Hello,

We sell hobby electronics and toys, and want a foldable mini camera quadcopter for people who buy their first one. It should live in a jacket pouch, open by hand in seconds and fly outdoors in dry, calm weather, between 0 and 40 °C. We plan 100,000 a year.

Folded, everything must fit a space 185 mm long, 225 mm wide and 60 mm high. Mass is 150 g with its battery. It should hover for 0.18 h, close to 11 minutes, on 3.7 V and about 18 W. Beginners crash, so it must survive falls of 1 m onto a wooden floor. At dusk the pilot must see which way it points. The picture must show the ground ahead.

Some parts are already approved here, and we want to keep them. The cell is a 3.7 V, 1,000 mAh pouch of 52 x 25 x 8.5 mm, weighs 20 g and may be charged only between 0 and 45 °C. The camera has an 8 mm lens barrel on an 8.5 mm square holder, and a ribbon to a 24 x 28 mm video board. Charging is from any 5 V USB supply by micro-B plug, in 100 minutes. Owners must be able to change the battery without tools. EN 62115 for electric toys applies, including its test with the moving parts blocked.

The finished aircraft, without handset and packing, should cost us no more than 16 US dollars ex works.

We have our own plastics, sheet-metal and machining shops, a finishing line and circuit-board assembly. Our usual suppliers cover castings, springs, turned and sintered parts, rubber, textiles, motors, optics and cells.

Please come back with a design that we can tool.

Regards,
Product manager, flying toys

---

## Lifting 150 g on 18 W

Each rotor carries 37.5 g, or 0.37 N. The least power for that is T^1.5 / √(2ρA), so disc area decides the flight time.

| Drive | At the brief's limits | Verdict |
|---|---|---|
| 65 mm propellers on the motor shafts | 2.5 W each, 10 W in all before losses; 18 W would need 56% from cell to air | Small brushed motors lose about half, so no |
| 135 mm propellers on the same motors | 3.5 mN m in hover at 0.68 mN m/A is 5.1 A each | Overheats an 8.5 mm motor |
| 135 mm on brushless motors | Works, but needs four three-phase controllers | Loses on the price aim |
| 135 mm, brushed motor, one spur stage | 1.2 W each before losses, 4.8 W in all | Chosen |

The motor is a coreless 8.5 x 20 mm type of 14,000 rpm/V. A 9-tooth pinion drives a 46-tooth gear of module 0.4: ratio 5.11, centres 11 mm.

- **Torque.** I estimate 0.6 N of thrust at 6,500 rpm and 5.7 mN m, still to be tested. The motor then gives 5.7 / 5.11 = 1.1 mN m, which takes 1.6 A plus idling loss. The limit is 2 A.
- **Gear.** The tooth force is 5.7 / 9.2 = 0.62 N. On a face of 2.4 mm that is about 2 MPa in acetal.
- **Bearings.** The 2 mm shaft runs in two oiled bronze bushes, with their centres 8.8 mm apart. The mesh loads the upper one with 0.9 N, or 0.18 MPa on 2 x 2.5 mm.
- **Arm.** Thrust bends its root with 0.6 x 48 = 29 N mm. Falls size the arm, not lift.

Two propellers turn each way, so their torques cancel.

## Getting four rotors into the pouch

Open, neighbouring rotor axes stand 162 to 170 mm apart, which leaves 27 mm between the nearest blade circles. Fixed arms would make the aircraft 170 + 135 = 305 mm wide with its blades across, or 162 + 135 = 297 mm long with them lengthwise, against 225 and 185 allowed.

Arms that fold downward would hang 48 + 14 = 62 mm below their hinges, more than the whole height allowed. Arms that swing about vertical posts stay flat, and the body's ears carry their thrust. Rotor torque then presses each open arm on its stop, and the catch holds it against knocks.

Laying the front arms over the rear ones would add an arm's depth of 7.7 mm to the 53.6 mm height, which passes 60 mm. So all four fold in one plane. The rear arms go first, into a waist 48 mm wide, and the front arms close outside them.

The catch is a tongue in the arm's floor, 10 mm wide and 1.9 mm thick, with a ridge that drops into a notch at each end of the swing. On its track it is bent by 1.15 mm and presses with about 9 N. Leaving a notch takes 9 N x tan(50° + 16° of friction) x 6.65 mm, about 0.13 N m. That is over twenty times the rotor torque, and still easy by hand. A separate lug meets ribs of the lower shell as the hard stop. The hinge turns plastic on plastic, with no bearing to buy.

## A body built round the battery

The cell sits in a hard case that slides in at the tail. A belly hatch would need a door and a long hole between the hinges; the tail needs a mouth only about 30 x 13 mm. A sprung latch on the battery's end frees it without tools. Two runners underneath pass notches in the sill. Upside down, case and runners stand 13.3 mm high against an opening of about 12.8 mm in the tail wall.

A deck over the bay carries the flight board. The shells part at z = 33 mm, and the hinge posts also align the upper shell.

The camera is fixed 20° below the horizon, which shows the ground ahead without a tilt drive. Green lamps under the front pods and red ones under the rear show the heading.

## Materials and processes

At 100,000 aircraft, and 400,000 arms, moulds pay for themselves. Draw directions therefore shape nearly every piece.

| Pieces | Material | Process | What it asks of the shape |
|---|---|---|---|
| Shells, nose, deck | ABS | Injection moulding | Walls of about 1.15 mm, draft; one slide, for the battery's mouth |
| Arms, arm and gear covers | ABS | Injection moulding | Open-topped arm; wells and motor seat cored from below |
| Battery case and lid | ABS | Injection moulding | Latch moulded into the lid |
| Button, trim ring | ABS | Injection moulding | Button parted at its flange |
| Propeller caps | ABS, chromed | Injection moulding, plating | A blade between the legs is drawn first |
| Spine light, button halo | PC | Injection moulding | Flange inside the shell |
| Main gears | Acetal | Injection moulding | Gate on the hub, so that it runs true |
| Propellers | PP | Injection moulding | Trailing edge of 0.4 mm |
| Feet | TPE | Injection moulding | Plug and pad in one |
| Rotor shafts | Stainless steel 420 | Cold heading, knurling, hardening, grinding | Head takes the end float |
| Three circuit boards | FR4 | Etching, reflow | Flat outlines |

Bought parts are the motors with pinions, bushes, lamps, camera set, antenna, cell, connectors, switch and 47 thread-forming screws of 1.4 to 2 mm.

## Current, leads and charging

At full throttle the cell gives about 8.5 A, through 10 A blade contacts and a fuse. The model still has a 12 A fuse, which could let the contacts overheat, so a 10 A one must replace it. Whether the 10 A one holds at full throttle, 85% of its rating, must be tested at 40 °C. Each motor has a shunt, so the controller can hold it to 2 A and cut a blocked rotor.

Motor and lamp leads run inside the arm, round the hinge hub and up into the ear. A slack bow there takes the swing. Each pair ends in a plug on the flight board.

The charger sits in the battery, between vents and a wall away from the cell. A linear one at 0.55 A, with the cell down at 3.2 V, would give off (5 − 3.2) x 0.55 = 1 W, and would draw more than the 0.5 A of a plain USB 2.0 port. So it must be a switching one; the model names no type yet, and draws 0.55 A. It must keep to 0.5 A on a plain port, where a tenth lost is 0.25 W, and take more where it is offered, but never more than the cell's maker allows. A thermistor stops charging below 3 and above 44 °C.

## Assembly and repair

1. Build each arm: bushes, lamp, motor, shaft, gear, covers, foot.
2. Fit lights, button and light board to the upper shell.
3. Fit nose, video board, deck and flight board to the lower shell.
4. Set the arms on their posts and plug in the leads.
5. Close the shells with four hinge screws and four body screws.
6. Fit propellers and caps, then slide in the battery.

A worn motor comes out downward once the foot is pulled; a pin through the gear cover pushes it. Gear and shaft stay in place, but the shells and the arm cover must be opened to free its leads.

## Check against the brief

| Target | Verdict |
|---|---|
| Folded 185 x 225 x 60 mm | Met: about 165 x 200 x 54 mm, over lens, battery grip, blade tips and caps |
| 150 g | Missed: I estimate 167 g, to be weighed |
| 18 W in hover | Missed: four motors at about 1.3 A and 0.3 A for video make 5.5 A, or 20.4 W |
| 0.18 h | Missed narrowly: 1.0 Ah / 5.5 A = 0.18 h, but only to an empty cell, and it must land before that |
| Charge in 100 minutes | Missed: with a tenth lost, the 2.5 W of a plain port needs 3.7 / 2.25 = 1.64 h, or 99 minutes, and the final taper comes on top |
| Charge only at 0 to 45 °C | Not shown: it is set to 3 to 44 °C, but the errors of thermistor and charger must be worked out, and stay under 1 °C at the hot end |
| Battery change without tools | Met: pinched by 5.8°, the latch lowers its 1.05 mm barb by 11.8 x sin 5.8° = 1.2 mm |
| Approved cell, camera and USB plug | Met: cell of 52 x 25 x 8.5 mm, 8 mm lens on an 8.5 mm holder, video board of 24 x 28 mm, micro-B socket; the socket is on the battery's front end, so it is charged outside the aircraft |
| Opens by hand in seconds | To be tested: the propellers are turned parallel, then come four swings, each freed by about 3 N at the rotor |
| Ground ahead in view | Met: camera dips 20° |
| Heading visible at dusk | To be tested |
| 1 m falls | To be tested |
| Flight at 0 to 40 °C | To be tested, at 0 °C above all, where the cell sags |
| EN 62115, blocked rotor | To be tested; current limit and cut-out are provided |
| 16 dollars | Not costed; brushed motors, plain hinges and moulded latches serve it |

The weak spots are my own doing, and stay open:

- Mass drives both power and flight time. Hover power goes with mass to the power 1.5, so at 150 g it would be about 17.5 W, and 0.18 h would take 0.85 Ah. The arms' 1.9 mm walls are the first place to look, but weigh only about 4 g in all (4 x 87 x 6 x 1.9 mm). Shells and battery case must be thinned too, until 17 g are out, which costs strength in falls.
- Keeping to 0.5 A spares a plain port, but charging there takes over 100 minutes. Whether a stronger supply is enough, within what the cell's maker allows, must still be checked.
- I estimate that the rotor's sideways critical speed is about 7,700 rpm, not far above full throttle. Ribs tie the bush tower to the pod for that reason. It needs a test.
- The catch stays bent when the arms are open, so the plastic may relax if the aircraft is stored that way. How much of the 0.13 N m then remains must be worked out and tested.
- Folded front and rear pods almost touch: their axes are 28.6 mm apart, and two pod radii make 28.4 mm. The posts' 0.2 mm of play and moulding tolerance can use that up, so the folded arms must be set further apart or the pods made slimmer.

The thinner walls, the 10 A fuse, the switching charger and the wider pod gap are not in the model that follows. Release waits for them, for a costing against the 16 dollars, for the sums on thermistor and catch, for a sample to be weighed, hovered, charged, dropped and put through the other tests named above, and for the buyer's answer whether a plain port may take over 100 minutes.

design.py (build123d, millimetres) builds the pieces and their assembly, and ends with product, the parts list, where each made piece names the folder of its shop programs. Its other words: bodies: what moves as one, the first standing still; joins: how the copies of a body hold; joints: a tree, each at 0 in the pose drawn; after: joints that move first; holds_by: the pair that keeps a setting, or hand, or load; stops: copies that meet at the end of a range; couples: gears, screws, belts and cables; followers: pushed along until they touch; cables: drawn only; order: each copy with the way it comes from, and how far; show: about six seconds of the product at work; comes_out: pulls right out; limbs: a latch, tab or flap that bends as part of its piece; yearly: how many are made in a year; spec: the ratings, loads, sizes and flows of such a product; drives: what moves each axis; balances: it walks, flies, swims or balances. Part 1 of 2:

FILE: design.py
"""Folding camera quadcopter, drawn folded: the nose points to -y, and its left side is +x."""
import math
from bisect import bisect
from functools import cache
from itertools import accumulate

from build123d import *


# ---- Body
WALL, RIB = 1.15, 1.1
SPLIT = 33  # where the shells part
EAR_TOP, EAR_FACE, EAR_BOTTOM, BELLY = 38, 25, 21, 13.5
BLEND, WALL_DRAFT = 0.9, 2  # softness between hull and ears; degrees
# Plan at the parting, nose to tail: x, y, size of the rounded edge, lean of the upper and of the lower wall
PLAN = [(0, -84.8, 3.8, -0.34, 0.36), (7, -84.2, 3.8, -0.24, 0.34), (13, -81.6, 3.8, 0, 0.27), (19, -75.8, 3.8, 0, 0.17), (24, -69.4, 3.8, 0, 0.11),
        (30, -64.4, 3.6, 0, 0.06), (37, -62, 3.4, 0, 0.02), (45, -61, 3.2, 0, 0), (51.3, -59.2, 3, 0, 0), (55.5, -53.5, 3, 0, 0), (55, -47, 3, 0, 0),
        (50.5, -42, 3, 0, 0), (44, -39.5, 3, 0, 0), (37.5, -37, 3, 0, 0), (32, -32.5, 3, 0, 0), (29, -26, 2.3, 0, 0), (26.6, -18, 1.5, 0, 0),
        (24.8, -9, 1.5, 0, 0), (24.1, 0, 1.5, 0, 0), (24.9, 9, 1.5, 0, 0), (27.8, 17.5, 2, 0, 0), (33.5, 25, 2.6, 0, 0), (41.5, 31.5, 3, 0, 0),
        (49, 37.5, 3, 0, 0), (55.3, 43.2, 3, 0, 0), (58.6, 50, 3, 0, 0), (56.6, 57, 3, 0, 0), (49.5, 60.4, 3, 0, 0), (41, 59.6, 3, 0, 0),
        (32, 58.2, 3.2, 0, 0), (25, 58.8, 3.4, 0, 0), (20, 62.2, 3.8, 0.05, 0), (15.3, 67.4, 4, 0.12, 0), (8.5, 70.4, 4, 0.1, 0), (0, 71, 4, 0.1, 0)]
WAIST = 24.1  # half width where the rear pods nest
# Hull: y, height of the crown, its half width at the ears, height of the belly, its half width at the ears
HULL = [(-92, 36.5, 14, 19.5, 18), (-85, 41, 15, 18, 20), (-78, 44.6, 18, 16.4, 22), (-70, 47.8, 21.5, 15.2, 25), (-60, 50.3, 25, 14.2, 28),
        (-46, 51.5, 27.5, BELLY, 28), (-25, 50.5, 27, BELLY, 26), (0, 48.9, 26, BELLY, 25), (20, 47.3, 25, BELLY, 25), (36, 46.3, 24, BELLY, 25),
        (52, 45.5, 22.5, BELLY, 25), (64, 44.2, 20, BELLY, 25), (78, 40, 20, BELLY, 24)]
STRIPS, STRIP_WIDTH = [(-72, -36), (-34.5, -23)], 3.2  # windows of the spine light, from y to y
BUTTON_Y, BUTTON_D, HALO_D = 36, 9.4, 13
BUTTON_TRAVEL, BUTTON_LIFT = 0.25, 0.35  # the button stands on the switch, and has free lift so that it never holds it down
SHELL_SCREWS = [(s * 23.5, y) for y in (-31, 33) for s in (1, -1)]  # from below
SHELL_SEAT = 31.5
BELLY_VENTS = [(x, -46) for x in range(-8, 9, 4)]

# ---- Nose and camera, along the line of sight
CAMERA_AT, CAMERA_DIP = (0, -81.3, 25.8), 20
NOSE_DEPTH, TRIM_D, BEZEL_D, BEZEL_RISE, LENS_D = 6.4, 17, 13.8, 2.4, 8
HOLDER, HOLDER_FRONT, HOLDER_BACK = 8.5, -4.4, -8.8
NOSE_SCREW_X, NOSE_KEY_X, NOSE_KEY_Y = 7.1, 10.5, (0.6, 2.6)  # two keys drop into notches of the bulkhead and aim the camera
CAMERA = Plane(CAMERA_AT, x_dir=(1, 0, 0), z_dir=(0, -math.cos(math.radians(CAMERA_DIP)), -math.sin(math.radians(CAMERA_DIP))))

# ---- Hinges: place, heading of the folded arm from +x, swing until it is open
FRONT_HINGE, REAR_HINGE = (46, -51, 65.5, -101.5), (48.5, 50.5, -101, 143)  # the swings centre the rotors on the mass
HINGES = [h if s > 0 else (-h[0], h[1], 180 - h[2], -h[3]) for h in (FRONT_HINGE, REAR_HINGE) for s in (1, -1)]
CORNERS = ["front left", "front right", "rear left", "rear right"]
POST_D, POST_DRAFT, POST_PLAY, HUB_D, HINGE_WELL_D, HINGE_SEAT = 5, 1, 0.2, 7.4, 4.6, 35.1
POST_TOP = SPLIT + 0.9  # each post is a pilot in the upper shell
TRACK_R, LUG_R, LUG_ANGLE, LUG_DEPTH = (6, 7.3), (3.1, 7.3), 44, 2.1  # detent track and stop lug
TONGUE_X, TONGUE_WIDTH, BUMP, BUMP_FLANK = (5.4, 23.6), 10, 1.35, 50  # 9 N on the track, and about 0.13 N m to leave a notch
# Open, the bump stands on its notch's flank: the tongue stays bent by 0.75, or 0.5 with the post's play taken up,
# and presses the lug on its stop and the hub against the upper ear
NOTCH_PLAY, NOTCH_PAST = 0.1, (0.15, 0.9)  # how far the notch lies past the folded and the open stop

# ---- Arm, along +x from its hinge
ARM, ARM_WIDTH, ARM_FLOOR, ARM_WALL = 48, 18, 1.9, 1.9
ARM_BOTTOM, ARM_RIM, ARM_TOP, ARM_CHAMFER = 25.2, 31.2, 32.9, 1.15
HEEL = 3.4  # the side walls run on past the hinge and end square
POD_R, POD_RIM, POD_TOP, LEG_X, FOOT_H = 14.2, 35.5, 38, 36.4, 2.3
FOOT_D, FOOT_BORE, FOOT_GRIP, FOOT_CRUSH = 9.8, 8.8, 2.2, 0.2  # the foot plugs the bore that the motor goes in by
COVER_END, COVER_NOTCH = LEG_X - 2.2, (27.2, 5)  # the notch beside the pod: x, width
ARM_SCREWS, ARM_SEAT = [(27.5, s * 5.2) for s in (1, -1)], 26.5  # from below
POD_SCREW_R, POD_SCREW_ANGLE, POD_SEAT = 11.5, 42, 29  # from below
VENT_X, VENT_Y, VENT_TOP, LEG_SLOT = (40.5, 43), (7.6, 14), 23, 1.3
INTAKE_X, INTAKE_WIDTH = 59, 12  # the opening in the pod's outer end
SLOT_R, SLOT_WIDTH, SLOT_ANGLE, COLLAR_D, COLLAR_H = 7.7, 2.4, 56, 10.4, 0.5
LAMP_X, LAMP_Z, LAMP_LEGS = 55, 22, 4
WIRE_WAY = 6

# ---- Drive: 8520 coreless motor, one spur stage
MODULE, PINION_TEETH, GEAR_TEETH, SHIFT, BACKLASH = 0.4, 9, 46, 0.3, 0.1
MESH = MODULE * (PINION_TEETH + GEAR_TEETH) / 2
MOTOR_X, MOTOR_D, MOTOR_CRUSH, MOTOR_L, MOTOR_TOP = ARM - MESH, 8.5, 0.2, 20, 29
BUSH_D, BUSH_SEAT_D, BUSH_L, BUSH_Z = 4, 3.98, 2.5, (18.7, 27.5)  # a light press, 10 MPa in the tower; each bush stands on a shoulder
SHAFT_D, SHAFT_HEAD_D, SHANK_D, KNURL_Z, END_PLAY = 2, 3.4, 1.7, (31, 36), 0.3
SHAFT_Z = (17.6, BUSH_Z[0] - END_PLAY, BUSH_Z[1] + BUSH_L + 0.05, 37)  # head, journal, shoulder, tip
GEAR_Z, SPIGOT_D, SPIGOT_FLATS, SPIGOT_Z = (30.8, 33.2), 5, 4, (39.5, 42.5)
SPIGOT_PRESS, GEAR_GATE = 0.02, (1.9, 1.05)  # the propeller is a push fit on the spigot's taper; y and size of the gate, which lies under a window of the hub
# Pod: z, radius of the leg, radius of the bowl, x of the bowl's centre
POD = [(FOOT_H, 5.8, 5.2, 37.4), (6, 6.25, 6.2, 38.8), (10, 6.6, 7.7, 41), (14, 6.9, 9.7, 43.5), (18, 7.15, 11.9, 45.9), (22, 7.35, 13.4, 47.4),
       (26, 7.5, 13.95, 47.9), (ARM_RIM, 7.7, POD_R, ARM)]

# ---- Propeller
PROP_R, PROP_HUB_D, PROP_SKIRT_D, PROP_Z, PROP_SEAT, CAP_H = 67.5, 9, 7.5, (37.2, 42.5, 49.3), 43.9, 4.3
CAP_WELL, CAP_CATCH, CAP_BARB, CAP_BARB_WIDTH = (4.6, 3.6), 3, 0.25, 1.4  # the cap snaps so far down an oblong well, which it enters only with its barbs at the windows
PROP_BAND = (45, 47.9)  # where the blades meet the hub
# Blade: radius, y of the leading and the trailing edge, height of the leading edge, pitch angle, thickness
BLADE = [(3, 3, -3, 47.7, 24, 2.6), (8, 3.9, -3.6, 48, 25, 1.6), (14, 6.2, -5.5, 48.4, 24, 1.45), (21, 8, -7, 48.5, 20, 1.4),
         (28, 8.4, -7.4, 48.5, 18, 1.35), (44, 7, -7, 48.4, 14, 1.2), (68, 4.4, -6.9, 48.3, 8.5, 1.05)]
CAMBER, TRAILING_EDGE = 0.05, 0.4  # of the chord; mm
PARKED = [0, 0, -1, 1]  # each propeller against its arm
SPINS = [1, -1, -1, 1]

# ---- Battery, boards and plugs
PACK_WIDTH, PACK_FRONT, PACK_TAIL, PACK_Z, PACK_WALL = 28, -21, (76, 79), (16.7, 27.4, 28.5), 1.0  # its last 8 mm stand out of the tail as a grip
PACK_LEAD_IN, GRIP_Y = 1.2, (71, 73, 75)
RUNNER_X, RUNNER_H = 5, 1.5  # two runners pass notches in the sill: upside down, the battery stops at the mouth
CELL, CELL_Y = (25, 52, 8.5), 29  # 852550, and 2 more for its protection circuit; it has 1.2 of room to swell
CELL_ENDS, CELL_LEADS_Z = (CELL_Y - CELL[1] / 2, CELL_Y + CELL[1] / 2), 25.3
LATCH_Y, LATCH_WIDTH, LATCH_THICK, LATCH_SWING, BARB_Y, BARB = (57.5, 79), 13, 1.8, 5.8, 69.3, 1.05
BAY = PACK_WIDTH / 2 + 0.3
DECK_Y, DECK_Z = (-32, 54), (28.8, 29.9)
DECK_SCREWS, DECK_PINS = [(s * 16.8, y) for y in (-28, 50) for s in (1, -1)], [(15.9, -16), (-15.9, 15)]
PACK_BOARD, PACK_BOARD_Y, PACK_BOARD_Z = (25, 21, 0.8), -9.3, 19.5
PACK_PARTS_Z = PACK_BOARD_Z + PACK_BOARD[2]
CHARGER_AT, CHARGE_LAMPS_AT, PACK_VENTS = (4.2, 0.4), (-1.7, 0.4), (2.6, 7.4, 9.8)  # on the battery's board
PACK_SCREWS, PACK_SEAT = [(-1.6, -12.7), (10.4, 58.5), (-10.4, 58.5)], 18.4  # from below; the first passes through the board, the others hold the latch's root
CONTACT_X, CONTACT, BLADE_PITCH, USB_X = -5.5, (10, 6, 4.4), 5, 6.5
FLIGHT_BOARD, FLIGHT_Y, FLIGHT_Z = (36, 56, 0.8), -6, 32.9
FLIGHT_SCREWS, FLIGHT_PINS = [(s * 15, y) for y in (-15, 15) for s in (1, -1)], [(15.8, 8.4), (-15.8, -3.5)]  # on the flight board
PIN_D, PIN_PLAY, PIN_POST_D = 1.4, 0.1, 2.6  # the pins that locate deck and flight board
POLES = (-BLADE_PITCH / 2, BLADE_PITCH / 2)  # plus, minus
FEED_HOLES = [(CONTACT_X + x, PACK_FRONT - 4.5 - FLIGHT_Y) for x in POLES]
AERIAL_AT, CELL_PADS, LIGHT_PADS = (16, 2), [*((CONTACT_X + x, 6.3) for x in POLES), (11, 7.5)], [(x, 43.6) for x in (3, 1, -1, -3)]
LIGHT_Z, LIGHT_TOP = 39.2, 40
LIGHT_OUTLINE = [(4, -66), (4, -55), (8.5, -55), (8.5, -47), (4, -47), (4, 27), (8, 29), (8, 51)]
LIGHT_SCREWS = [(5.6, -51), (-5.6, -51), (0, 22), (0, 47.5)]
GUIDE_FEET = (-60, -28)
VIDEO_BOARD, VIDEO_Y, VIDEO_Z = (24, 28, 1.0), -46, 20
VIDEO_SCREWS = [(9.5, VIDEO_Y - 11.5), (-9.5, VIDEO_Y + 11.5)]
ANTENNA_AT, ANTENNA = (17, -47, 24), (3.5, 20)
# Side-entry connectors: pins, pitch, width, depth, height (JST PH and Molex PicoBlade)
CONNECTORS = {"motor": (2, 2, 5.9, 7.6, 4.8), "lamp": (2, 1.25, 4.25, 5.5, 3.5), "signal": (4, 1.25, 6.75, 5.5, 3.5)}
MOTOR_SOCKET_X, LAMP_SOCKET_X, PLUG_GRIP = 13.8, 7.2, 1.8
# Thread-forming screws: pilot hole, clearance hole, boss, well for the head
SMALL, MEDIUM, LARGE = (1.1, 1.6, 3, 3.1), (1.35, 1.9, 3.7, 3.8), (1.6, 2.2, POST_D, HINGE_WELL_D)
PILOT, CLEAR, BOSS, WELL = range(4)


# ---------------------------------------------------------------- Features that many pieces share
def polar(r, angle, x=0.0, y=0.0):
    return x + r * math.cos(math.radians(angle)), y + r * math.sin(math.radians(angle))


def pin(at, z0, z1, d, draft=0.6):
    """A round boss or hole, d across at z0, that narrows toward z1."""
    plane = Plane((*at, z0), z_dir=(0, 0, z1 - z0))
    if not draft:
        return Solid.make_cylinder(d / 2, abs(z1 - z0), plane)
    return Solid.make_cone(d / 2, d / 2 - abs(z1 - z0) * math.tan(math.radians(draft)), abs(z1 - z0), plane)


def prism(corners, z0, z1, draft=0.6):
    """A rib, pad or pocket of that outline at z0, that narrows toward z1."""
    turn = sum(a[0] * b[1] - a[1] * b[0] for a, b in zip(corners, corners[1:] + corners[:1]))
    ring = [Vector(p) for p in (corners if turn > 0 else corners[::-1])]
    lean, top = abs(z1 - z0) * math.tan(math.radians(draft)), []
    for a, b, c in zip(ring[-1:] + ring, ring, ring[1:] + ring[:1]):
        u, v = (Vector(0, 0, 1).cross(w).normalized() for w in (b - a, c - b))
        top.append(b + (u + v) * (lean / (1 + u.dot(v))) + Vector(0, 0, z1))
    ring = [p + Vector(0, 0, z0) for p in ring]
    sides = [[ring[k - 1], ring[k], top[k], top[k - 1]] for k in range(len(ring))]
    return Solid(Shell([Face(Wire.make_polygon(f)) for f in (ring, top, *sides)]))


def slab(x0, x1, y0, y1, z0, z1, draft=0.6):
    return prism([(x0, y0), (x1, y0), (x1, y1), (x0, y1)], z0, z1, draft)


def spoke(at, angle, r0, r1, z0, z1, thick=RIB, draft=-0.6):
    """A radial rib, that thick at its free edge z0."""
    return Location((*at, 0), angle) * slab(r0, r1, -thick / 2, thick / 2, z0, z1, draft)


def bar(section, x0, x1):
    """That outline in y and z, drawn along x."""
    return Solid.extrude(Face(Wire.make_polygon([(x0, y, z) for y, z in section])), (x1 - x0, 0, 0))


def pilot_pin(at, z, high):
    """A locating pin with a pointed end."""
    return pin(at, z, z + high - 0.3, PIN_D, 0) + pin(at, z + high - 0.3, z + high, PIN_D, 40)


def both(*shapes):
    return [*shapes, *(s.mirror(Plane.YZ) for s in shapes)]


def smooth(rows, at):
    """The row at that place, on a curve through the rows that never overshoots them."""
    last = len(rows) - 2
    k = min(max(bisect([r[0] for r in rows], at) - 1, 0), last)
    rates = [[(v - u) / (rows[i + 1][0] - rows[i][0]) for u, v in zip(rows[i], rows[i + 1])] for i in (max(k - 1, 0), k, min(k + 1, last))]
    h = rows[k + 1][0] - rows[k][0]
    t, out = (at - rows[k][0]) / h, []
    for a, b, before, here, after in zip(rows[k], rows[k + 1], *rates):
        p, q = (2 * u * v / (u + v) if u * v > 0 else 0 for u, v in ((before, here), (here, after)))
        out.append((1 + 2 * t) * (1 - t) ** 2 * a + t * (1 - t) ** 2 * h * p + t * t * (3 - 2 * t) * b + t * t * (t - 1) * h * q)
    return out[1:]


def blend(a, b, soft):
    """The greater of the two, with a rounded change from one to the other."""
    return max(a, b) + soft * math.log1p(math.exp(-abs(a - b) / soft))


# ---------------------------------------------------------------- Skin of the body; side is 1 above the parting, -1 below
def height(x, y, side=1):
    crown, wide, belly, broad = smooth(HULL, y)
    if side > 0:
        hull = crown - max(crown - EAR_TOP, 4) * (abs(x) / wide) ** 2.2
        ear = min(EAR_TOP + 0.03 * (FRONT_HINGE[0] - abs(x)), crown) - 0.012 * max(-60 - y, 0) ** 2
        return blend(hull, ear, BLEND)
    return -blend(-belly - (EAR_BOTTOM - BELLY) * (abs(x) / broad) ** 3, -EAR_BOTTOM, BLEND)


def on_crown(side, inset, x, y):
    slopes = [(height(x + dx, y + dy, side) - height(x - dx, y - dy, side)) / 0.2 for dx, dy in ((0.1, 0), (0, 0.1))]
    return Vector(x, y, height(x, y, side) - side * inset * math.hypot(1, *slopes))


def wall_rib(side, inset, place, inward, edge, lean):
    """Points from the parting up the wall, round the edge until just through the crown, and on out of the body."""
    up = Vector(0, 0, side) + inward * (lean + math.tan(math.radians(WALL_DRAFT)))
    foot = corner = place + inward * (inset * up.length)
    for _ in range(8):
        corner = foot + up * abs(on_crown(side, inset, corner.X, corner.Y).Z - SPLIT)
    size = max(edge - 0.6 * inset, 0.6)
    start, end = corner - up.normalized() * size, corner + inward * size
    end = on_crown(side, inset, end.X, end.Y) + Vector(0, 0, side * (0.06 + size / 25))
    corner -= up * (size / 16)
    return [foot, start], [start * (1 - t) ** 2 + corner * (2 * t * (1 - t)) + end * t * t for t in (k / 4 for k in range(5))], [end, Vector(end.X, end.Y, SPLIT + side * 25)]


@cache
def skin(side, inset=0.0):
    """Half of the body as a solid, or the room so far inside it."""
    steps = [0, *accumulate(math.dist(a[:2], b[:2]) for a, b in zip(PLAN, PLAN[1:]))]
    outline = Edge.make_spline([Vector(*p[:2], SPLIT) for p in PLAN], [Vector(1, 0), Vector(-1, 0)], parameters=steps, scale=False)
    rows, ribs, count = [(s, *p[2:]) for s, p in zip(steps, PLAN)], [], 84
    for k in range(count + 1):
        edge, upper, lower = smooth(rows, steps[-1] * k / count)
        inward = Vector(0, 0, 1).cross(outline % (k / count))
        ribs.append(wall_rib(side, inset, outline @ (k / count), inward, edge if side > 0 else min(edge + 0.5, 2.9), upper if side > 0 else lower))
    loop = lambda half: [*half[::-1], *(Vector(-p.X, p.Y, p.Z) for p in half[1:-1])]
    zones = [[Wire(Edge.make_spline(loop(half), periodic=True, parameters=list(range(2 * count + 1)))) for half in zip(*zone)] for zone in zip(*ribs)]
    walls = Solid(Shell([Face(zones[0][0]), *(Shell.make_loft(rings).face() for rings in zones), Face(zones[-1][-1])]))
    across = [2.5 * k for k in range(-25, 26)]
    crown = Shell.make_loft([Wire(Edge.make_spline([on_crown(side, inset, x, y) for x in across], parameters=across)) for y in range(-90, 79, 4)]).face()
    return (walls - Solid.extrude(crown, (0, 0, side * 40))).solid()


def hollow(side, room):
    """The half shell between the skin and that room, closed by a flat rim at the parting."""
    at_parting = lambda f: f.geom_type == GeomType.PLANE and abs(f.center().Z - SPLIT) < 1e-4 and abs(f.normal_at().Z) > 0.999
    outer, inner = skin(side).faces(), room.faces()
    rim = outer.filter_by(at_parting)[0].cut(*inner.filter_by(at_parting))
    return Solid(Shell([*(f for f in (*outer, *inner) if not at_parting(f)), *rim.faces()]))


def nose_room(past=0.0):
    return CAMERA.location * slab(-40, 40, -30, 40, -NOSE_DEPTH - past, 20, 0)


def strip_windows(play, z0, z1):
    with BuildPart() as windows:
        with BuildSketch(Plane.XY.offset(z0)):
            for a, b in STRIPS:
                with Locations((0, (a + b) / 2)):
                    SlotOverall(b - a + 2 * play, STRIP_WIDTH + 2 * play, rotation=90)
        extrude(amount=z1 - z0)
    return windows.part


def halo_outline(play):
    """The ring round the button, with its pip toward the nose."""
    with BuildSketch() as outline:
        Circle(HALO_D / 2 + play)
        with Locations((0, -HALO_D / 2)):
            SlotOverall(4.4 + 2 * play, 1.8 + 2 * play, rotation=90)
    return outline.sketch


@cache
def upper_room():
    """The inside of the upper shell, less its bosses."""
    with BuildPart() as room:
        add(skin(1, WALL))
        add([pin(h[:2], SPLIT, 42, HUB_D, -1) - pin(h[:2], SPLIT, POST_TOP, POST_D - 0.15, POST_DRAFT) for h in HINGES], mode=Mode.SUBTRACT)
        add([pin(p, SPLIT, 52, MEDIUM[BOSS], -0.6) - pin(p, SPLIT, SPLIT + 5.3, MEDIUM[PILOT], 0) for p in SHELL_SCREWS], mode=Mode.SUBTRACT)
        add([pin(p, LIGHT_TOP, 54, SMALL[BOSS], -0.6) - pin(p, LIGHT_TOP, LIGHT_TOP + 3.8, SMALL[PILOT], 0) for p in LIGHT_SCREWS], mode=Mode.SUBTRACT)
    return room.part


def upper_openings():
    """Screw wells and windows, all formed from above."""
    wells = [pin(h[:2], HINGE_SEAT, EAR_TOP + 4, LARGE[WELL], -1) + pin(h[:2], POST_TOP, HINGE_SEAT, LARGE[CLEAR], 0) for h in HINGES]
    halo = Solid.extrude((Pos(0, BUTTON_Y, 43) * halo_outline(0.1)).face(), (0, 0, 7))
    return [*wells, *strip_windows(0.1, 43, 55).solids(), halo]


def make_upper_shell():
    with BuildPart() as shell:
        add(hollow(1, upper_room()))
        add(nose_room(0.05), mode=Mode.SUBTRACT)
        add(upper_openings(), mode=Mode.SUBTRACT)
    return shell.part


def pocket_lines():
    """The inner edge of the left front and the left rear arm's pocket: it clears the root, then follows the folded arm."""
    lines, clear = [], ARM_WIDTH / 2 + 0.9
    for (x, y, heading, _), out in ((FRONT_HINGE, -1), (REAR_HINGE, 1)):
        side = polar(clear, heading - 90 * out, x, y)
        knee = (x - clear, side[1] + (x - clear - side[0]) * math.tan(math.radians(heading)))
        lines.append([(x - clear, y + 18 * out), knee, polar(24 + 5 * out, heading, *side)])
    return lines


def arm_pockets():
    return both(*(prism([*line, (70, line[2][1]), (70, line[0][1])], EAR_FACE, SPLIT + 4, -1) for line in pocket_lines()))


def tail_window():
    """The bay's mouth: it flares outward, ramps up onto the floor rails, and has a notch for each runner."""
    funnel = lambda x, rows: Solid.make_loft([Wire.make_polygon([(x + half, y, low), (x + half, y, high), (x - half, y, high), (x - half, y, low)]) for y, half, low, high in rows], ruled=True)
    sill, lintel, keel = PACK_Z[0], DECK_Z[0], PACK_Z[0] - RUNNER_H - 0.5
    mouth = funnel(0, [(y, BAY + wider, sill - lower, lintel + higher) for y, wider, lower, higher in ((62, -0.05, 0, -0.08), (66.5, 0, 0.2, -0.04), (70, 0.6, 0.7, 0), (72, 0.7, 0.8, 0.7), (90, 1, 1.1, 1))])
    return mouth.fuse(*(funnel(s * RUNNER_X, [(62, 1, keel, sill + 1), (90, 2.4, keel - 0.3, sill + 1)]) for s in (1, -1)))


def bump(play=0.0, x0=TRACK_R[0] - 0.4, x1=TRACK_R[1] + 0.4):
    """The detent's ridge under the arm's tongue; with play, its notch in the track."""
    run = BUMP / math.tan(math.radians(BUMP_FLANK))
    section = [(0.25 + play, -BUMP - play), (0.25 + play + run, -play), (0.25 + play + run, 0.5)]
    return bar([(y, ARM_BOTTOM + z) for y, z in section + [(-y, z) for y, z in section[::-1]]], x0, x1)


@cache
def lower_room():
    """The inside of the lower shell, less its posts, tracks, ribs and pockets."""
    floor, waist = BELLY - 1, WAIST - WALL
    tracks, stops = [], []
    for x, y, folded, swing in HINGES:
        reach = (abs(swing) + LUG_ANGLE) / 2 + 2  # the track is open where the lug travels
        gap = prism([(x, y), *(polar(12, folded + swing / 2 + 180 + k * reach / 2, x, y) for k in range(-2, 3))], floor - 1, EAR_FACE + 1, 0)
        tracks += [pin((x, y), EAR_FACE, floor, 2 * TRACK_R[1], -1) - pin((x, y), EAR_FACE, floor, 2 * TRACK_R[0], 1) - gap, pin((x, y), EAR_FACE, floor, POST_D + 0.2, -1.5)]
        for heading, way in ((folded, -swing / abs(swing)), (folded + swing, swing / abs(swing))):
            stops.append(Location((x, y, 0), heading + 180 + way * LUG_ANGLE / 2) * slab(1.6, TRACK_R[1] + 0.2, way * 0.02, way * 2.2, EAR_FACE - 0.2, floor, 0))
    pockets = [prism([(x + 0.3, y) for x, y in line] + [(x - WALL - 0.25, y) for x, y in line[::-1]], SPLIT, floor, -0.6) for line in pocket_lines()]
    scallops = [bar([(a, SPLIT), (a + 3, PACK_Z[0] + 5), (b - 3, PACK_Z[0] + 5), (b, SPLIT)], BAY - 1, BAY + 3) for a, b in ((-14, 5), (17, 47))]
    bay = [slab(BAY + 0.15, BAY + 0.15 + RIB, PACK_FRONT, 75, DECK_Z[0], floor, -0.5).cut(*scallops), slab(7.5, 7.5 + RIB, PACK_FRONT + 2, 75, PACK_Z[0] - 0.05, floor, -0.6)]
    posts = [pin(p, DECK_Z[0], floor, MEDIUM[BOSS], -0.6) - pin(p, DECK_Z[0], DECK_Z[0] - 5.6, MEDIUM[PILOT], 0) for p in DECK_SCREWS]
    posts += [pin(p, VIDEO_Z, floor, SMALL[BOSS], -0.6) - pin(p, VIDEO_Z, VIDEO_Z - 3.7, SMALL[PILOT], 0) for p in VIDEO_SCREWS]
    posts += [pin(p, SPLIT, floor, MEDIUM[WELL] + 2.1, -0.6) for p in SHELL_SCREWS]
    posts += [pin(p, DECK_Z[0], floor, PIN_POST_D, -0.5) + pilot_pin(p, DECK_Z[0], 1.6) for p in DECK_PINS]
    key = slab(waist - 2, waist - 0.2, -RIB / 2, RIB / 2, SPLIT, floor, -0.5)
    key += slab(waist - 1, waist + 4, -RIB / 2 - 0.1, RIB / 2 + 0.1, SPLIT, floor, -0.5)
    half, back, seat = CONTACT[0] / 2, PACK_FRONT - 0.3 - CONTACT[1], PACK_PARTS_Z - 0.3  # the contact block hangs in this nest, which takes the battery's push and pull
    nest = slab(CONTACT_X - half - 2.4, CONTACT_X + half + 2.4, back - 1.4, PACK_FRONT - 0.3, PACK_PARTS_Z + CONTACT[2], floor, -0.5)
    nest -= slab(CONTACT_X - half - 1.15, CONTACT_X + half + 1.15, back - 0.15, back + 3.15, seat, SPLIT, -0.5)
    nest -= slab(CONTACT_X - half - 0.15, CONTACT_X + half + 0.15, back + 1, PACK_FRONT + 1, seat, SPLIT, -0.5)
    nest -= slab(CONTACT_X - half + 0.5, CONTACT_X + half - 0.5, back + 0.3, PACK_FRONT - 1.55, seat, floor - 1, 0.5)
    x, y, z = ANTENNA_AT
    cradles = [slab(x - 2.6, x + 2.6, y + dy - 0.6, y + dy + 0.6, z - 0.6, floor, -0.6) - Solid.make_cylinder(ANTENNA[0] / 2 + 0.03, 30, Plane((x, y - 15, z), z_dir=(0, 1, 0))) for dy in (-6, 6)]
    bulkhead = CAMERA.location * slab(-25, 25, -18, 2.6, -NOSE_DEPTH - WALL, -NOSE_DEPTH + 0.5, 0)  # carries the nose
    for x, half, low in ((0, HOLDER / 2 + 0.4, HOLDER / 2 + 1), (NOSE_SCREW_X, SMALL[CLEAR] / 2, 1.2), (-NOSE_SCREW_X, SMALL[CLEAR] / 2, 1.2)):
        bulkhead -= slab(x - half, x + half, -80, -68, CAMERA.from_local_coords((0, -low, -NOSE_DEPTH)).Z, SPLIT, -0.6)
    bulkhead -= [CAMERA.location * slab(s * NOSE_KEY_X - 0.7, s * NOSE_KEY_X + 0.7, NOSE_KEY_Y[0] - 0.05, 5, -NOSE_DEPTH - 3, 0, 0) for s in (1, -1)]
    with BuildPart() as room:
        add(skin(-1, WALL))
        for features in (tracks, stops, both(*pockets, *bay, key), posts, [nest, *cradles, bulkhead]):
            add(features, mode=Mode.SUBTRACT)
    return room.part


def lower_openings():
    """Screw wells and vents, all formed from below."""
    wells = [pin(p, SHELL_SEAT, BELLY - 2, MEDIUM[WELL], -0.6) + pin(p, SHELL_SEAT, SPLIT, MEDIUM[CLEAR], 0) for p in SHELL_SCREWS]
    wells += [pin(h[:2], EAR_FACE - 0.2, EAR_BOTTOM - 2, POST_D - 2.3, -1) for h in HINGES]
    return wells + [slab(x - 0.8, x + 0.8, y - 7, y + 7, BELLY - 1, BELLY + 3, 1) for x, y in BELLY_VENTS]


def lower_uprights():
    """The hinge posts, and the keys that locate the upper shell."""
    waist = WAIST - WALL
    keys = both(slab(waist - 2, waist - 0.2, -RIB / 2, RIB / 2, SPLIT, SPLIT + 1.4, 2))
    post = pin((0, 0), EAR_FACE, POST_TOP, POST_D, POST_DRAFT)
    post = post.chamfer(0.3, None, [post.edges().sort_by(Axis.Z)[-1]]) - pin((0, 0), POST_TOP, SPLIT - 7, LARGE[PILOT], 0)
    return keys + [Pos(*h[:2]) * post for h in HINGES]


def detent_notches():
    notch = bump(NOTCH_PLAY, TRACK_R[0] - 0.6, TRACK_R[1] + 0.6)
    return [Location((x, y, 0), heading) * Pos(0, math.copysign(past, way)) * notch for x, y, folded, swing in HINGES
            for heading, past, way in zip((folded, folded + swing), NOTCH_PAST, (-swing, swing))]


def make_lower_shell():
    with BuildPart() as shell:
        add(hollow(-1, lower_room()))
        add(arm_pockets(), mode=Mode.SUBTRACT)
        add(lower_uprights())
        add(detent_notches(), mode=Mode.SUBTRACT)
        add([nose_room(), tail_window(), *lower_openings()], mode=Mode.SUBTRACT)
    return shell.part


@cache
def nose_skin(inset=0.0):
    """The front of the body, in the camera's coordinates."""
    halves = [skin(side, inset).intersect(nose_room(2 * bool(inset))).solid() for side in (1, -1)]
    return [h.transform_shape(CAMERA.forward_transform) for h in halves]


def make_nose():
    screws = [(s * NOSE_SCREW_X, 0) for s in (1, -1)]
    with BuildPart() as nose:
        add(nose_skin())
        add(nose_skin(WALL), mode=Mode.SUBTRACT)
        add(pin((0, 0), 0.05, 4, TRIM_D + 0.2, -2), mode=Mode.SUBTRACT)
        with BuildSketch(Plane.XZ):  # bezel, and the seat of the trim ring
            with BuildLine():
                Polyline((LENS_D / 2 + 0.5, BEZEL_RISE), (0, BEZEL_RISE), (0, -1.9), (TRIM_D / 2 + 0.25, -1.9), (TRIM_D / 2 + 0.25, 0.05), (BEZEL_D / 2, 0.05), (BEZEL_D / 2 - 0.05, 1))
                RadiusArc((BEZEL_D / 2 - 0.05, 1), (LENS_D / 2 + 0.5, BEZEL_RISE), -7)
            make_face()
        revolve(axis=Axis.Z)
        add([pin((0, 0), HOLDER_FRONT, -1, LENS_D + 2.2, -1), *(pin(p, -NOSE_DEPTH, -1.5, SMALL[BOSS], -0.6) for p in screws)])
        add(both(slab(HOLDER / 2 + 0.1, NOSE_SCREW_X - 0.9, -0.6, 0.6, -NOSE_DEPTH + 0.2, -1.5, -0.6)))  # key the lens holder
        add(both(slab(NOSE_KEY_X - 0.55, NOSE_KEY_X + 0.55, *NOSE_KEY_Y, -NOSE_DEPTH - WALL - 0.4, -1.5, -0.6)))
        add(pin((0, 0), BEZEL_RISE, HOLDER_FRONT, LENS_D + 0.15, -0.5), mode=Mode.SUBTRACT)
        add([pin(p, -NOSE_DEPTH, -NOSE_DEPTH + 3.6, SMALL[PILOT], 0) for p in screws], mode=Mode.SUBTRACT)
    return nose.part


def make_trim_ring():
    with BuildPart() as ring:
        with BuildSketch(Plane.XZ):
            Polygon((BEZEL_D / 2 + 0.1, 0.05), (TRIM_D / 2, 0.05), (TRIM_D / 2 - 0.03, 0.75), (TRIM_D / 2 - 0.45, 1.15), (BEZEL_D / 2 + 0.1, 1.15), align=None)
        revolve(axis=Axis.Z)
    return ring.part


def spine_band(top, bottom, y0, y1, width):
    """A band that follows the spine, between two heights above it."""
    ys = [y0 + (y1 - y0) * k / 12 for k in range(13)]
    a, b = ([Vector(-width / 2, y, height(0, y) + h * math.hypot(1, (height(0, y + 0.5) - height(0, y - 0.5)))) for y in ys] for h in (top, bottom))
    outline = Wire([Edge.make_spline(a), Edge.make_line(a[-1], b[-1]), Edge.make_spline(b[::-1]), Edge.make_line(b[0], a[0])])
    return Solid.extrude(Face(outline), (width, 0, 0))


GUIDE_Y, GUIDE_FLANGE = (STRIPS[0][0] - 1, STRIPS[1][1] + 1), (-WALL - 0.2, -WALL - 1.25)


def make_spine_light():
    with BuildPart() as guide:
        add(spine_band(0.15, -WALL - 0.7, *GUIDE_Y, STRIP_WIDTH + 1))
        add(strip_windows(0, 40, 55), mode=Mode.INTERSECT)
        add(spine_band(*GUIDE_FLANGE, *GUIDE_Y, STRIP_WIDTH + 2))
        add([pin((0, y), LIGHT_TOP, height(0, y) - WALL - 0.8, 1.8, -1) for y in GUIDE_FEET])  # stand on the light board
    return guide.part


HALO_TOP = round(height(0, BUTTON_Y) + 0.3, 1)
HALO_FLANGE, HALO_STEP, SWITCH_H = (HALO_TOP - 3.9, HALO_TOP - 2.7), HALO_TOP - 2.3, 1.5


def make_button_halo():
    with BuildPart() as halo:
        extrude(Pos(0, 0, HALO_FLANGE[1]) * halo_outline(0), amount=HALO_TOP - HALO_FLANGE[1])
        add(pin((0, 0), *HALO_FLANGE, HALO_D + 2.4, 1))
        add([pin(polar(HALO_D / 2 + 0.1, a), LIGHT_TOP, HALO_FLANGE[0], 1.5, -1) for a in (30, 150, 270)])  # stand on the light board
        add([pin((0, 0), HALO_FLANGE[0], HALO_TOP, BUTTON_D + 0.3, 0), pin((0, 0), HALO_FLANGE[0], HALO_STEP + BUTTON_LIFT, BUTTON_D + 1.5, 0)], mode=Mode.SUBTRACT)
    return halo.part


def make_button():
    with BuildPart() as button:
        with BuildSketch(Plane.XZ):
            with BuildLine():
                r, top, stem = BUTTON_D / 2, HALO_TOP + 0.4, LIGHT_TOP + SWITCH_H
                rim = Polyline((0, top + 0.4), (0, stem), (0.9, stem), (0.95, top - 1), (r - 1.2, top - 1.2), (r - 1.15, HALO_STEP - 1), (r + 0.6, HALO_STEP - 1),
                               (r + 0.6, HALO_STEP), (r, HALO_STEP), (r - 0.03, top - 0.3), (r - 0.4, top))
                TangentArc(rim @ 0, rim @ 1, tangent=(1, 0))
            make_face()
        revolve(axis=Axis.Z)
    return button.part


def on_flight_board(places):
    return [(x, y + FLIGHT_Y) for x, y in places]


def make_deck():
    """Roof of the battery bay; it carries the flight board."""
    with BuildPart() as deck:
        with BuildSketch(Plane.XY.offset(DECK_Z[0])):
            with Locations((0, sum(DECK_Y) / 2)):
                RectangleRounded(39.6, DECK_Y[1] - DECK_Y[0], 3)
            with Locations((0, 1), (0, 33)):
                RectangleRounded(22, 28, 3, mode=Mode.SUBTRACT)
            with Locations((CONTACT_X, PACK_FRONT - 1.2)):  # the contact block and its blades pass here
                RectangleRounded(CONTACT[0] + 3, 11.6, 0.8, mode=Mode.SUBTRACT)
            with Locations(DECK_SCREWS):
                Circle(MEDIUM[CLEAR] / 2, mode=Mode.SUBTRACT)
            with Locations(DECK_PINS):
                Circle((PIN_D + PIN_PLAY) / 2, mode=Mode.SUBTRACT)
        extrude(amount=DECK_Z[1] - DECK_Z[0])
        for z, half, mode in ((DECK_Z[1], BAY + 1, Mode.ADD), (DECK_Z[0], BAY, Mode.SUBTRACT)):  # its rear edge turns up, and leads the battery in
            add(bar([(DECK_Y[1] - 2.5, z), (DECK_Y[1], z), (DECK_Y[1], z + 0.7)], -half, half), mode=mode)
        add([pin(p, FLIGHT_Z, DECK_Z[1], SMALL[BOSS] + 0.4, -1) for p in on_flight_board(FLIGHT_SCREWS)])
        add([pin(p, FLIGHT_Z - 0.1, DECK_Z[1], PIN_POST_D, -1) + pilot_pin(p, FLIGHT_Z - 0.1, 1.4) for p in on_flight_board(FLIGHT_PINS)])
        add([pin(p, FLIGHT_Z, DECK_Z[0], SMALL[PILOT], 0) for p in on_flight_board(FLIGHT_SCREWS)], mode=Mode.SUBTRACT)
    return deck.part


# ---------------------------------------------------------------- Arm
def pod_ring(z, leg, bowl, bowl_x):
    """A section of the pod: the leg's circle and the bowl's, blended."""
    middle, points = LEG_X + (bowl_x - LEG_X) * 0.42, []
    for angle in range(180, 540, 8):
        c, s = polar(1, angle)
        r = blend(*((x - middle) * c + math.sqrt(r * r - ((x - middle) * s) ** 2) for x, r in ((LEG_X, leg), (bowl_x, bowl))), 0.25)
        points.append(Vector(middle + r * c, r * s, z))
    return Wire(Edge.make_spline(points, periodic=True, parameters=list(range(len(points) + 1))))


def rim_band(rows):
    """A solid on the outline of the pod's rim, through rows of height and inset."""
    return Solid.make_loft([pod_ring(z, POD[-1][1] - inset, POD_R - inset, ARM) for z, inset in rows], ruled=True)


@cache
def pod(inset=0.0):
    """The leg and bowl up to the parting, or the room so far inside them, up past the rim."""
    rows = POD + [(POD_RIM + 2, POD[-1][1] + 0.1, POD_R + 0.1, ARM)]
    z0, z1, rings = FOOT_H + inset, POD_RIM + 1 if inset else ARM_RIM, []
    for z in (z0 + (z1 - z0) * k / 15 for k in range(16)):
        (leg, bowl, x), (_, wider, further) = smooth(rows, z), smooth(rows, z + 0.1)
        side, end = (math.hypot(1, rate / 0.1) for rate in (wider - bowl, wider - bowl + further - x))
        rings.append(pod_ring(z, leg - inset, bowl - inset * side, x - inset * (end - side)))
    return Solid.make_loft(rings)


def arm_outline(inset, end, heel=0.0):
    r = ARM_WIDTH / 2 - inset
    with BuildSketch() as outline:
        with BuildLine():
            Polyline((0, r), (end, r), (end, -r), (0, -r))
            ThreePointArc((0, -r), (-r, 0), (0, r))
        make_face()
        if heel:
            Rectangle(heel, 2 * r, align=(Align.MAX, Align.CENTER))
    return outline.sketch


POD_SCREWS = [polar(POD_SCREW_R, s * POD_SCREW_ANGLE, ARM) for s in (1, -1)]
TOWER_D, RIB_TOP, CHANNEL_END = BUSH_D + 2.2, 26, LEG_X - 4.6
STAYS, STAY_THICK = [(POD_SCREW_ANGLE, POD_SCREW_R - 1.5), (100, POD_R + 1)], 0.9  # angle and reach of the ribs that tie the tower to the screw bosses and the bowl
DATUM_LAND = 8  # the can lies along the rib that sets the mesh for this length


def arm_wells():
    """All that is cored from under the arm."""
    wells = [pin(p, ARM_SEAT, ARM_BOTTOM - 1, SMALL[WELL], -1) for p in ARM_SCREWS] + [pin(p, POD_SEAT, 12, SMALL[WELL], -0.6) for p in POD_SCREWS]
    wells += [pin((0, 0), ARM_BOTTOM, SPLIT, POST_D + POST_PLAY, POST_DRAFT), pin((0, 0), ARM_BOTTOM, ARM_BOTTOM + 0.4, POST_D + POST_PLAY + 0.62, 45)]
    wells += [pin((ARM, 0), BUSH_Z[0] + 0.3, 4, BUSH_D + 0.1, -1), pin((ARM, 0), BUSH_Z[0], BUSH_Z[0] + BUSH_L, BUSH_SEAT_D, 0)]
    wells += [slab(x - 0.52, x + 0.52, s * VENT_Y[0], s * VENT_Y[1], VENT_TOP, 6, -0.6) for x in VENT_X for s in (1, -1)]
    wells += [slab(INTAKE_X, ARM + POD_R + 1, -INTAKE_WIDTH / 2, INTAKE_WIDTH / 2, ARM_RIM - 0.1, 12, -1)]
    return wells + [spoke((LEG_X, 0), a, 3.2, 8, 8, FOOT_H - 1, LEG_SLOT, -1) for a in (108, -108, 180)]


def motor_seat():
    """For an 8.5 x 20 can. It goes in from below, up to a ledge, and is pushed out through the hole in the gear cover."""
    seat, land, top, sides = (MOTOR_D - MOTOR_CRUSH) / 2, RIB_TOP - 2.8, FOOT_H + FOOT_GRIP, 20
    flats = [polar(seat / math.cos(math.pi / sides), 360 * (k + 0.5) / sides, MOTOR_X) for k in range(sides)]  # each rib's tip is a flat, drafted below its land
    bore = [pin((MOTOR_X, 0), FOOT_H - 1, top, FOOT_BORE, 0), pin((MOTOR_X, 0), FOOT_H - 0.1, FOOT_H + 0.4, FOOT_BORE + 0.8, 45)]
    strip = slab(MOTOR_X, ARM, -1, 1, FOOT_H, SPLIT, 0)  # the fifth rib has no crush: its face has the can's radius
    datum = [pin((MOTOR_X, 0), MOTOR_TOP - DATUM_LAND, z, MOTOR_D, draft).intersect(strip).solid() for z, draft in ((top, -0.5), (MOTOR_TOP, 0))]
    return prism(flats, land, top, -0.55).fuse(prism(flats, land, MOTOR_TOP, 0), *datum, *bore)


def make_arm():
    floor, motor = ARM_BOTTOM + ARM_FLOOR, (MOTOR_X, 0)
    ribs = [pin((ARM, 0), BUSH_Z[1] + BUSH_L - 0.3, 4, TOWER_D, -1), pin((LAMP_X, 0), LAMP_Z - 1, 8, 5.4, -1)]
    ribs += [pin(p, POD_SEAT + WALL, 14, SMALL[WELL] + 2.1, -0.6) for p in POD_SCREWS]
    ribs += [pin(motor, FOOT_H + FOOT_GRIP, 0, 16, 0)]
    tip = (MOTOR_D - MOTOR_CRUSH) / 2 - 0.1  # four crush ribs grip the motor, and a fifth, with the ledge that it stops on, sets the mesh
    ribs += [Location((*motor, 0), a) * prism([(tip, 0), (tip + 0.6, -0.5), (12, -0.5), (12, 0.5), (tip + 0.6, 0.5)], RIB_TOP, 0, -0.6) for a in (90, -90, 144, -144)]
    ribs += [slab(MOTOR_X + 3.2, ARM - 2.4, -0.5, 0.5, MOTOR_TOP + 1, 0, -0.55)]
    ribs += [spoke((ARM, 0), s * a, TOWER_D / 2 - 0.5, reach, BUSH_Z[1], 4, STAY_THICK, -0.5) for a, reach in STAYS for s in (1, -1)]
    edge = [(5, ARM_RIM), (ARM_WIDTH / 2 - 0.05, ARM_RIM), (ARM_WIDTH / 2 - 0.05, ARM_TOP - ARM_CHAMFER), (ARM_WIDTH / 2 - ARM_CHAMFER, ARM_TOP), (5, ARM_TOP)]
    horns = [bar([(s * y, z) for y, z in edge], COVER_END + 0.1, MOTOR_X + 1.5) for s in (1, -1)]  # the cover's chamfers run on into the pod
    with BuildPart() as arm:
        extrude(Pos(0, 0, ARM_RIM) * arm_outline(0, MOTOR_X + 3, HEEL), amount=ARM_BOTTOM - ARM_RIM, taper=1.5)
        add([pod(), rim_band([(ARM_RIM, 0.05), (POD_RIM - 0.45, 0.1), (POD_RIM, 0.45)]).fuse(*horns)])
        add(pod(1.1), mode=Mode.SUBTRACT)
        channel = extrude(Pos(0, 0, ARM_RIM) * arm_outline(ARM_WALL, CHANNEL_END), amount=floor - ARM_RIM, taper=1.5, mode=Mode.PRIVATE)
        add(channel - pin((LEG_X, 0), ARM_RIM, floor, 2 * POD[-1][1] + 0.3, -1.5), mode=Mode.SUBTRACT)
        add(slab(LEG_X - 9.5, LEG_X - 4, -WIRE_WAY / 2, WIRE_WAY / 2, floor, POD_RIM + 1, -1), mode=Mode.SUBTRACT)
        add([s for rib in ribs for s in rib.intersect(pod(0.55)).solids()])
        add([pin((0, 0), SPLIT, floor, HUB_D, -1), *(pin(p, ARM_SEAT + 1.1, floor, SMALL[WELL] + 2.1, -1) for p in ARM_SCREWS)])
        add(slab(ARM_WALL - ARM_WIDTH / 2 - 0.6, -2.9, -3.2, 3.2, floor + 0.7, floor - 0.1, -1))  # ties the lug to hub and wall
        with BuildSketch(Plane.XY.offset(ARM_BOTTOM)):  # stop lug
            Polygon((0, 0), polar(10, 180 - LUG_ANGLE / 2), polar(10, 180 + LUG_ANGLE / 2), align=None)
            Circle(LUG_R[1], mode=Mode.INTERSECT)
            Circle(LUG_R[0], mode=Mode.SUBTRACT)
        extrude(amount=-LUG_DEPTH)
        with BuildSketch(Plane.XY.offset(ARM_BOTTOM)) as slot:  # the slot that frees the detent's tongue
            with Locations((TONGUE_X[1], 0)):
                Rectangle(TONGUE_X[1] - TONGUE_X[0] + 1, TONGUE_WIDTH + 2, align=(Align.MAX, Align.CENTER))
                Rectangle(TONGUE_X[1] - TONGUE_X[0], TONGUE_WIDTH, align=(Align.MAX, Align.CENTER), mode=Mode.SUBTRACT)
            fillet(slot.vertices().group_by(Axis.X)[-1], 0.45)
        extrude(amount=ARM_FLOOR, mode=Mode.SUBTRACT)
        add(bump())
        add(arm_wells(), mode=Mode.SUBTRACT)
        add(motor_seat(), mode=Mode.SUBTRACT)
        add([pin((ARM, 0), BUSH_Z[1], BUSH_Z[1] + BUSH_L, BUSH_SEAT_D, 0), pin((ARM, 0), BUSH_Z[1], BUSH_Z[0], SHAFT_D + 1)], mode=Mode.SUBTRACT)
        add(pin((LAMP_X, 0), LAMP_Z, 8, 3.3, 1), mode=Mode.SUBTRACT)  # for a 3 mm LED
        add([pin(p, ARM_BOTTOM, POD_RIM, SMALL[CLEAR], 0) for p in ARM_SCREWS + POD_SCREWS], mode=Mode.SUBTRACT)
    return arm.part


def make_arm_cover():
    with BuildPart() as cover:
        extrude(Pos(0, 0, ARM_RIM) * arm_outline(0, LEG_X + 3), amount=ARM_TOP - ARM_RIM)
        chamfer(cover.faces().sort_by(Axis.Z)[-1].edges(), ARM_CHAMFER)
        add([rim_band([(ARM_RIM - 1, -0.12), (ARM_TOP + 1, -0.12)]), slab(COVER_END, ARM, -12, 12, ARM_RIM - 1, ARM_TOP + 1, 0)], mode=Mode.SUBTRACT)
        add(slab(COVER_NOTCH[0], LEG_X, -COVER_NOTCH[1] / 2, COVER_NOTCH[1] / 2, ARM_RIM - 1, ARM_TOP + 1, 0), mode=Mode.SUBTRACT)
        extrude(Pos(0, 0, ARM_RIM) * arm_outline(1.8, ARM_SCREWS[0][0] - 2.6), amount=0.5, mode=Mode.SUBTRACT)
        add([pin(p, ARM_SEAT + 1.1, ARM_RIM, SMALL[BOSS], -0.6) for p in ARM_SCREWS])
        add([pin(p, ARM_SEAT, ARM_SEAT + 4.7, SMALL[PILOT], 0) for p in ARM_SCREWS], mode=Mode.SUBTRACT)
        with BuildSketch(Plane.XY.offset(ARM_RIM)):  # the hub and the leads pass here
            Circle(HUB_D / 2 + 0.12)
            with Locations((-4, 0)):
                RectangleRounded(6.6, 6, 1)
        extrude(amount=ARM_TOP - ARM_RIM, mode=Mode.SUBTRACT)
    return cover.part


def make_gear_cover():
    with BuildPart() as cover:
        add(rim_band([(POD_RIM, 0.8), (POD_TOP - 0.8, 0.9), (POD_TOP, 1.6)]))
        add([rim_band([(POD_RIM - 1, 1.3), (POD_RIM, 1.25)]), pin((ARM, 0), POD_TOP, POD_TOP + COLLAR_H, COLLAR_D, 45)])
        add(rim_band([(ARM_RIM, 0.1), (POD_RIM, 0.15)]).intersect(slab(LEG_X - 9, LEG_X - 4, 0.05 - WIRE_WAY / 2, WIRE_WAY / 2 - 0.05, ARM_RIM, POD_RIM, -0.6)).solid())  # shuts the wire way
        add(rim_band([(ARM_RIM - 1, 2.15), (POD_TOP - 1.1, 2.3)]), mode=Mode.SUBTRACT)
        add([pin(p, POD_SEAT + WALL, POD_TOP - 1, SMALL[BOSS], -0.6) for p in POD_SCREWS])
        add(pin((MOTOR_X - 3.5, 0), MOTOR_TOP + 0.2, POD_TOP - 1, 1.4, -0.6))  # holds the motor down
        add([pin(p, POD_SEAT, POD_SEAT + 4.9, SMALL[PILOT], 0) for p in POD_SCREWS], mode=Mode.SUBTRACT)
        with BuildSketch(Plane.XY.offset(POD_TOP + COLLAR_H)):
            with Locations((ARM, 0)):
                Circle(PROP_SKIRT_D / 2 + 0.45)
            with Locations((MOTOR_X, 0)):
                Circle(1.2)
            for a in (0, 120, 240):
                SlotArc(Edge.make_circle(SLOT_R, Plane((ARM, 0, 0)), a - SLOT_ANGLE / 2, a + SLOT_ANGLE / 2), SLOT_WIDTH)
        extrude(amount=-1.2 - COLLAR_H, mode=Mode.SUBTRACT)
    return cover.part

def make_foot():
    """A soft plug: its two horns back the motor, the leads pass between them, and its key enters a slot of the leg. Only the pad shows."""
    plug, top, base = (FOOT_BORE + FOOT_CRUSH) / 2, FOOT_H + FOOT_GRIP, MOTOR_TOP - MOTOR_L
    with BuildPart() as foot:
        with BuildSketch(Plane.XZ) as section:
            Polygon((0, 0), (FOOT_D / 2 - 0.1, 0), (FOOT_D / 2, FOOT_H), (plug, FOOT_H), (plug - 0.03, top), (plug - 0.55, base), (plug - 1.9, base), (plug - 2, FOOT_H - 0.3), (0, FOOT_H - 0.3), align=None)
            fillet(section.vertices().group_by(Axis.Y)[0].sort_by(Axis.X)[-1], 1.4)
        revolve(axis=Axis.Z)
        add(slab(-6, 6, -1.7, 1.7, top, base + 1, -2), mode=Mode.SUBTRACT)
        add(slab(-FOOT_D / 2 + 0.1, 0.5 - plug, -LEG_SLOT / 2, LEG_SLOT / 2, FOOT_H, top - 0.2, 2))
    return foot.part


# ---------------------------------------------------------------- Rotor
def toothed(teeth, shift, thinner):
    """An involute spur wheel of 20 degrees, with a tooth along +x."""
    pitch, angle = MODULE * teeth / 2, math.radians(20)
    base, root, tip = pitch * math.cos(angle), pitch - MODULE * (1.25 - shift), pitch + MODULE * (0.95 + shift)
    involute = lambda r: math.sqrt(max((r / base) ** 2 - 1, 0)) - math.acos(min(base / r, 1))
    half = lambda r: math.degrees((MODULE * (math.pi / 2 + 2 * shift * math.tan(angle)) - thinner) / (2 * pitch) + involute(pitch) - involute(r))
    start, edges = max(base, root), []
    for a in (360 * k / teeth for k in range(teeth)):
        for s in (-1, 1):
            edges.append(Edge.make_three_point_arc(*(polar(r, a + s * half(r)) for r in (start, (start + tip) / 2, tip))))
            if start > root:
                edges.append(Edge.make_line(polar(root, a + s * half(start)), polar(start, a + s * half(start))))
        edges.append(Edge.make_line(polar(tip, a - half(tip)), polar(tip, a + half(tip))))
        edges.append(Edge.make_line(polar(root, a + half(start)), polar(root, a + 360 / teeth - half(start))))
    return Face(Wire(edges))


def spigot(press=0.0):
    return pin((0, 0), GEAR_Z[0] + 0.7, SPIGOT_Z[1], SPIGOT_D + 0.2 - press, 0.5)


def make_main_gear():
    bottom = SHAFT_Z[2]
    with BuildPart() as gear:
        extrude(Pos(0, 0, GEAR_Z[0]) * toothed(GEAR_TEETH, -SHIFT, BACKLASH / 2), amount=GEAR_Z[1] - GEAR_Z[0], dir=(0, 0, 1))
        add([pin((0, 0), z, z + way * 0.65, 14.6, 5) for z, way in zip(GEAR_Z, (1, -1))], mode=Mode.SUBTRACT)
        add([spigot(), pin((0, 0), GEAR_Z[0] + 0.7, bottom, SPIGOT_D, 20)])
        add([slab(s * SPIGOT_FLATS / 2, s * 4, -4, 4, *SPIGOT_Z, 0) for s in (1, -1)], mode=Mode.SUBTRACT)
        with BuildSketch(Plane.XY.offset(GEAR_Z[0])):
            with PolarLocations(5, 6):
                Circle(1.3)
        extrude(amount=GEAR_Z[1] - GEAR_Z[0], mode=Mode.SUBTRACT)
        add([pin((0, 0), bottom, SHAFT_Z[3], SHANK_D - 0.06, 0), pin((0, 0), bottom, bottom + 0.3, SHANK_D + 0.15, 20)], mode=Mode.SUBTRACT)
        add(pin((0, 0), SPIGOT_Z[1], SPIGOT_Z[1] - 4.4, MEDIUM[PILOT] + 0.05), mode=Mode.SUBTRACT)
    return gear.part


def shaft_profile(stock=0.0):
    """Head, journal and the shank that grips the gear; stock is left on the journal for grinding."""
    (head, journal, shoulder, tip), r = SHAFT_Z, SHAFT_D / 2 + stock
    return [(0, head), (SHAFT_HEAD_D / 2 - 0.3, head), (SHAFT_HEAD_D / 2, head + 0.3), (SHAFT_HEAD_D / 2, journal), (r, journal), (r, shoulder),
            (SHANK_D / 2, shoulder), (SHANK_D / 2, tip - 0.4), (SHANK_D / 2 - 0.25, tip), (0, tip)]


def make_rotor_shaft():
    with BuildPart() as shaft:
        with BuildSketch(Plane.XZ):
            Polygon(*shaft_profile(), align=None)
        revolve(axis=Axis.Z)
    return shaft.part


def blade_point(r, u, side=0):
    """A point of the camber line at that radius, u of the chord behind the leading edge; with side, of the upper or the lower face. The thickness is a NACA four-digit section's."""
    lead, trail, z, pitch, thick = smooth(BLADE, r)
    chord, slope = lead - trail, math.tan(math.radians(pitch))
    half = 5 * (thick - 0.3 * TRAILING_EDGE) * (0.2969 * u ** 0.5 - 0.126 * u - 0.3516 * u ** 2 + 0.2843 * u ** 3 - 0.1036 * u ** 4) + TRAILING_EDGE * u / 2
    return Vector(r, lead - chord * u, z - chord * u * slope + 4 * CAMBER * chord * u * (1 - u) + side * half * math.hypot(1, slope))


BLADE_STATIONS = range(BLADE[0][0], BLADE[-1][0] + 1, 5)


@cache
def blade():
    sections, steps = [], [k / 7 for k in range(-7, 8)]
    for r in BLADE_STATIONS:
        points = [blade_point(r, t * t, math.copysign(1, t)) for t in steps]
        sections.append(Wire([Edge.make_spline(points, parameters=steps), Edge.make_line(points[-1], points[0])]))
    with BuildPart() as trimmed:
        with BuildSketch(Plane.XY.offset(PROP_Z[0])) as plan:
            Polygon((0, -12), (PROP_R - 14, -12), (PROP_R - 0.2, -7.6), (PROP_R, 3), (PROP_R - 24, 12), (0, 12), align=None)
            fillet(plan.vertices().sort_by(Axis.X)[-1], 7)
            fillet(plan.vertices().sort_by_distance((PROP_R, -8, PROP_Z[0]))[0], 2)
        extrude(amount=16)
        add(Solid.make_loft(sections), mode=Mode.INTERSECT)
    return trimmed.part


def cap_well():
    x, y = (size / 2 for size in CAP_WELL)
    return slab(-x, x, -y, y, PROP_SEAT, PROP_Z[2] + 1, -0.6)


def cap_windows():
    """Cored from below: their roofs are the ledges for the cap's barbs, and the gear's gate stands clear in one of them."""
    half, (y, d) = CAP_BARB_WIDTH / 2 + 0.15, GEAR_GATE
    return [slab(-half, half, s * (y - d / 2), s * (y + d / 2 - 0.1), PROP_Z[2] - CAP_CATCH + 0.3, SPIGOT_Z[1] - 0.1, -0.6) for s in (1, -1)]


def make_propeller_a():
    """Turns anticlockwise, seen from above. It is of PP, which fills the thin trailing edges and takes knocks."""
    with BuildPart() as prop:
        add([pin((0, 0), *PROP_BAND, PROP_HUB_D, 0), pin((0, 0), PROP_BAND[1], PROP_Z[2], PROP_HUB_D, 2), pin((0, 0), PROP_BAND[0], PROP_Z[1], PROP_HUB_D, 2)])
        add(pin((0, 0), PROP_Z[1], PROP_Z[0], PROP_SKIRT_D, 1))
        add([blade(), blade().rotate(Axis.Z, 180)])
        socket = spigot(SPIGOT_PRESS) + pin((0, 0), PROP_Z[0], PROP_Z[0] + 0.6, SPIGOT_D + 0.6, 30)
        add(socket.cut(*(slab(s * (SPIGOT_FLATS / 2 + 0.02), s * 4, -4, 4, SPIGOT_Z[0] + 0.2, SPIGOT_Z[1], 0) for s in (1, -1))), mode=Mode.SUBTRACT)
        add([cap_well(), *cap_windows(), pin((0, 0), SPIGOT_Z[1], PROP_SEAT, MEDIUM[CLEAR], 0)], mode=Mode.SUBTRACT)
    return prop.part


def make_propeller_b():
    """Turns clockwise."""
    with BuildPart() as prop:
        add(make_propeller_a())
        mirror(about=Plane.XZ, mode=Mode.REPLACE)
    return prop.part
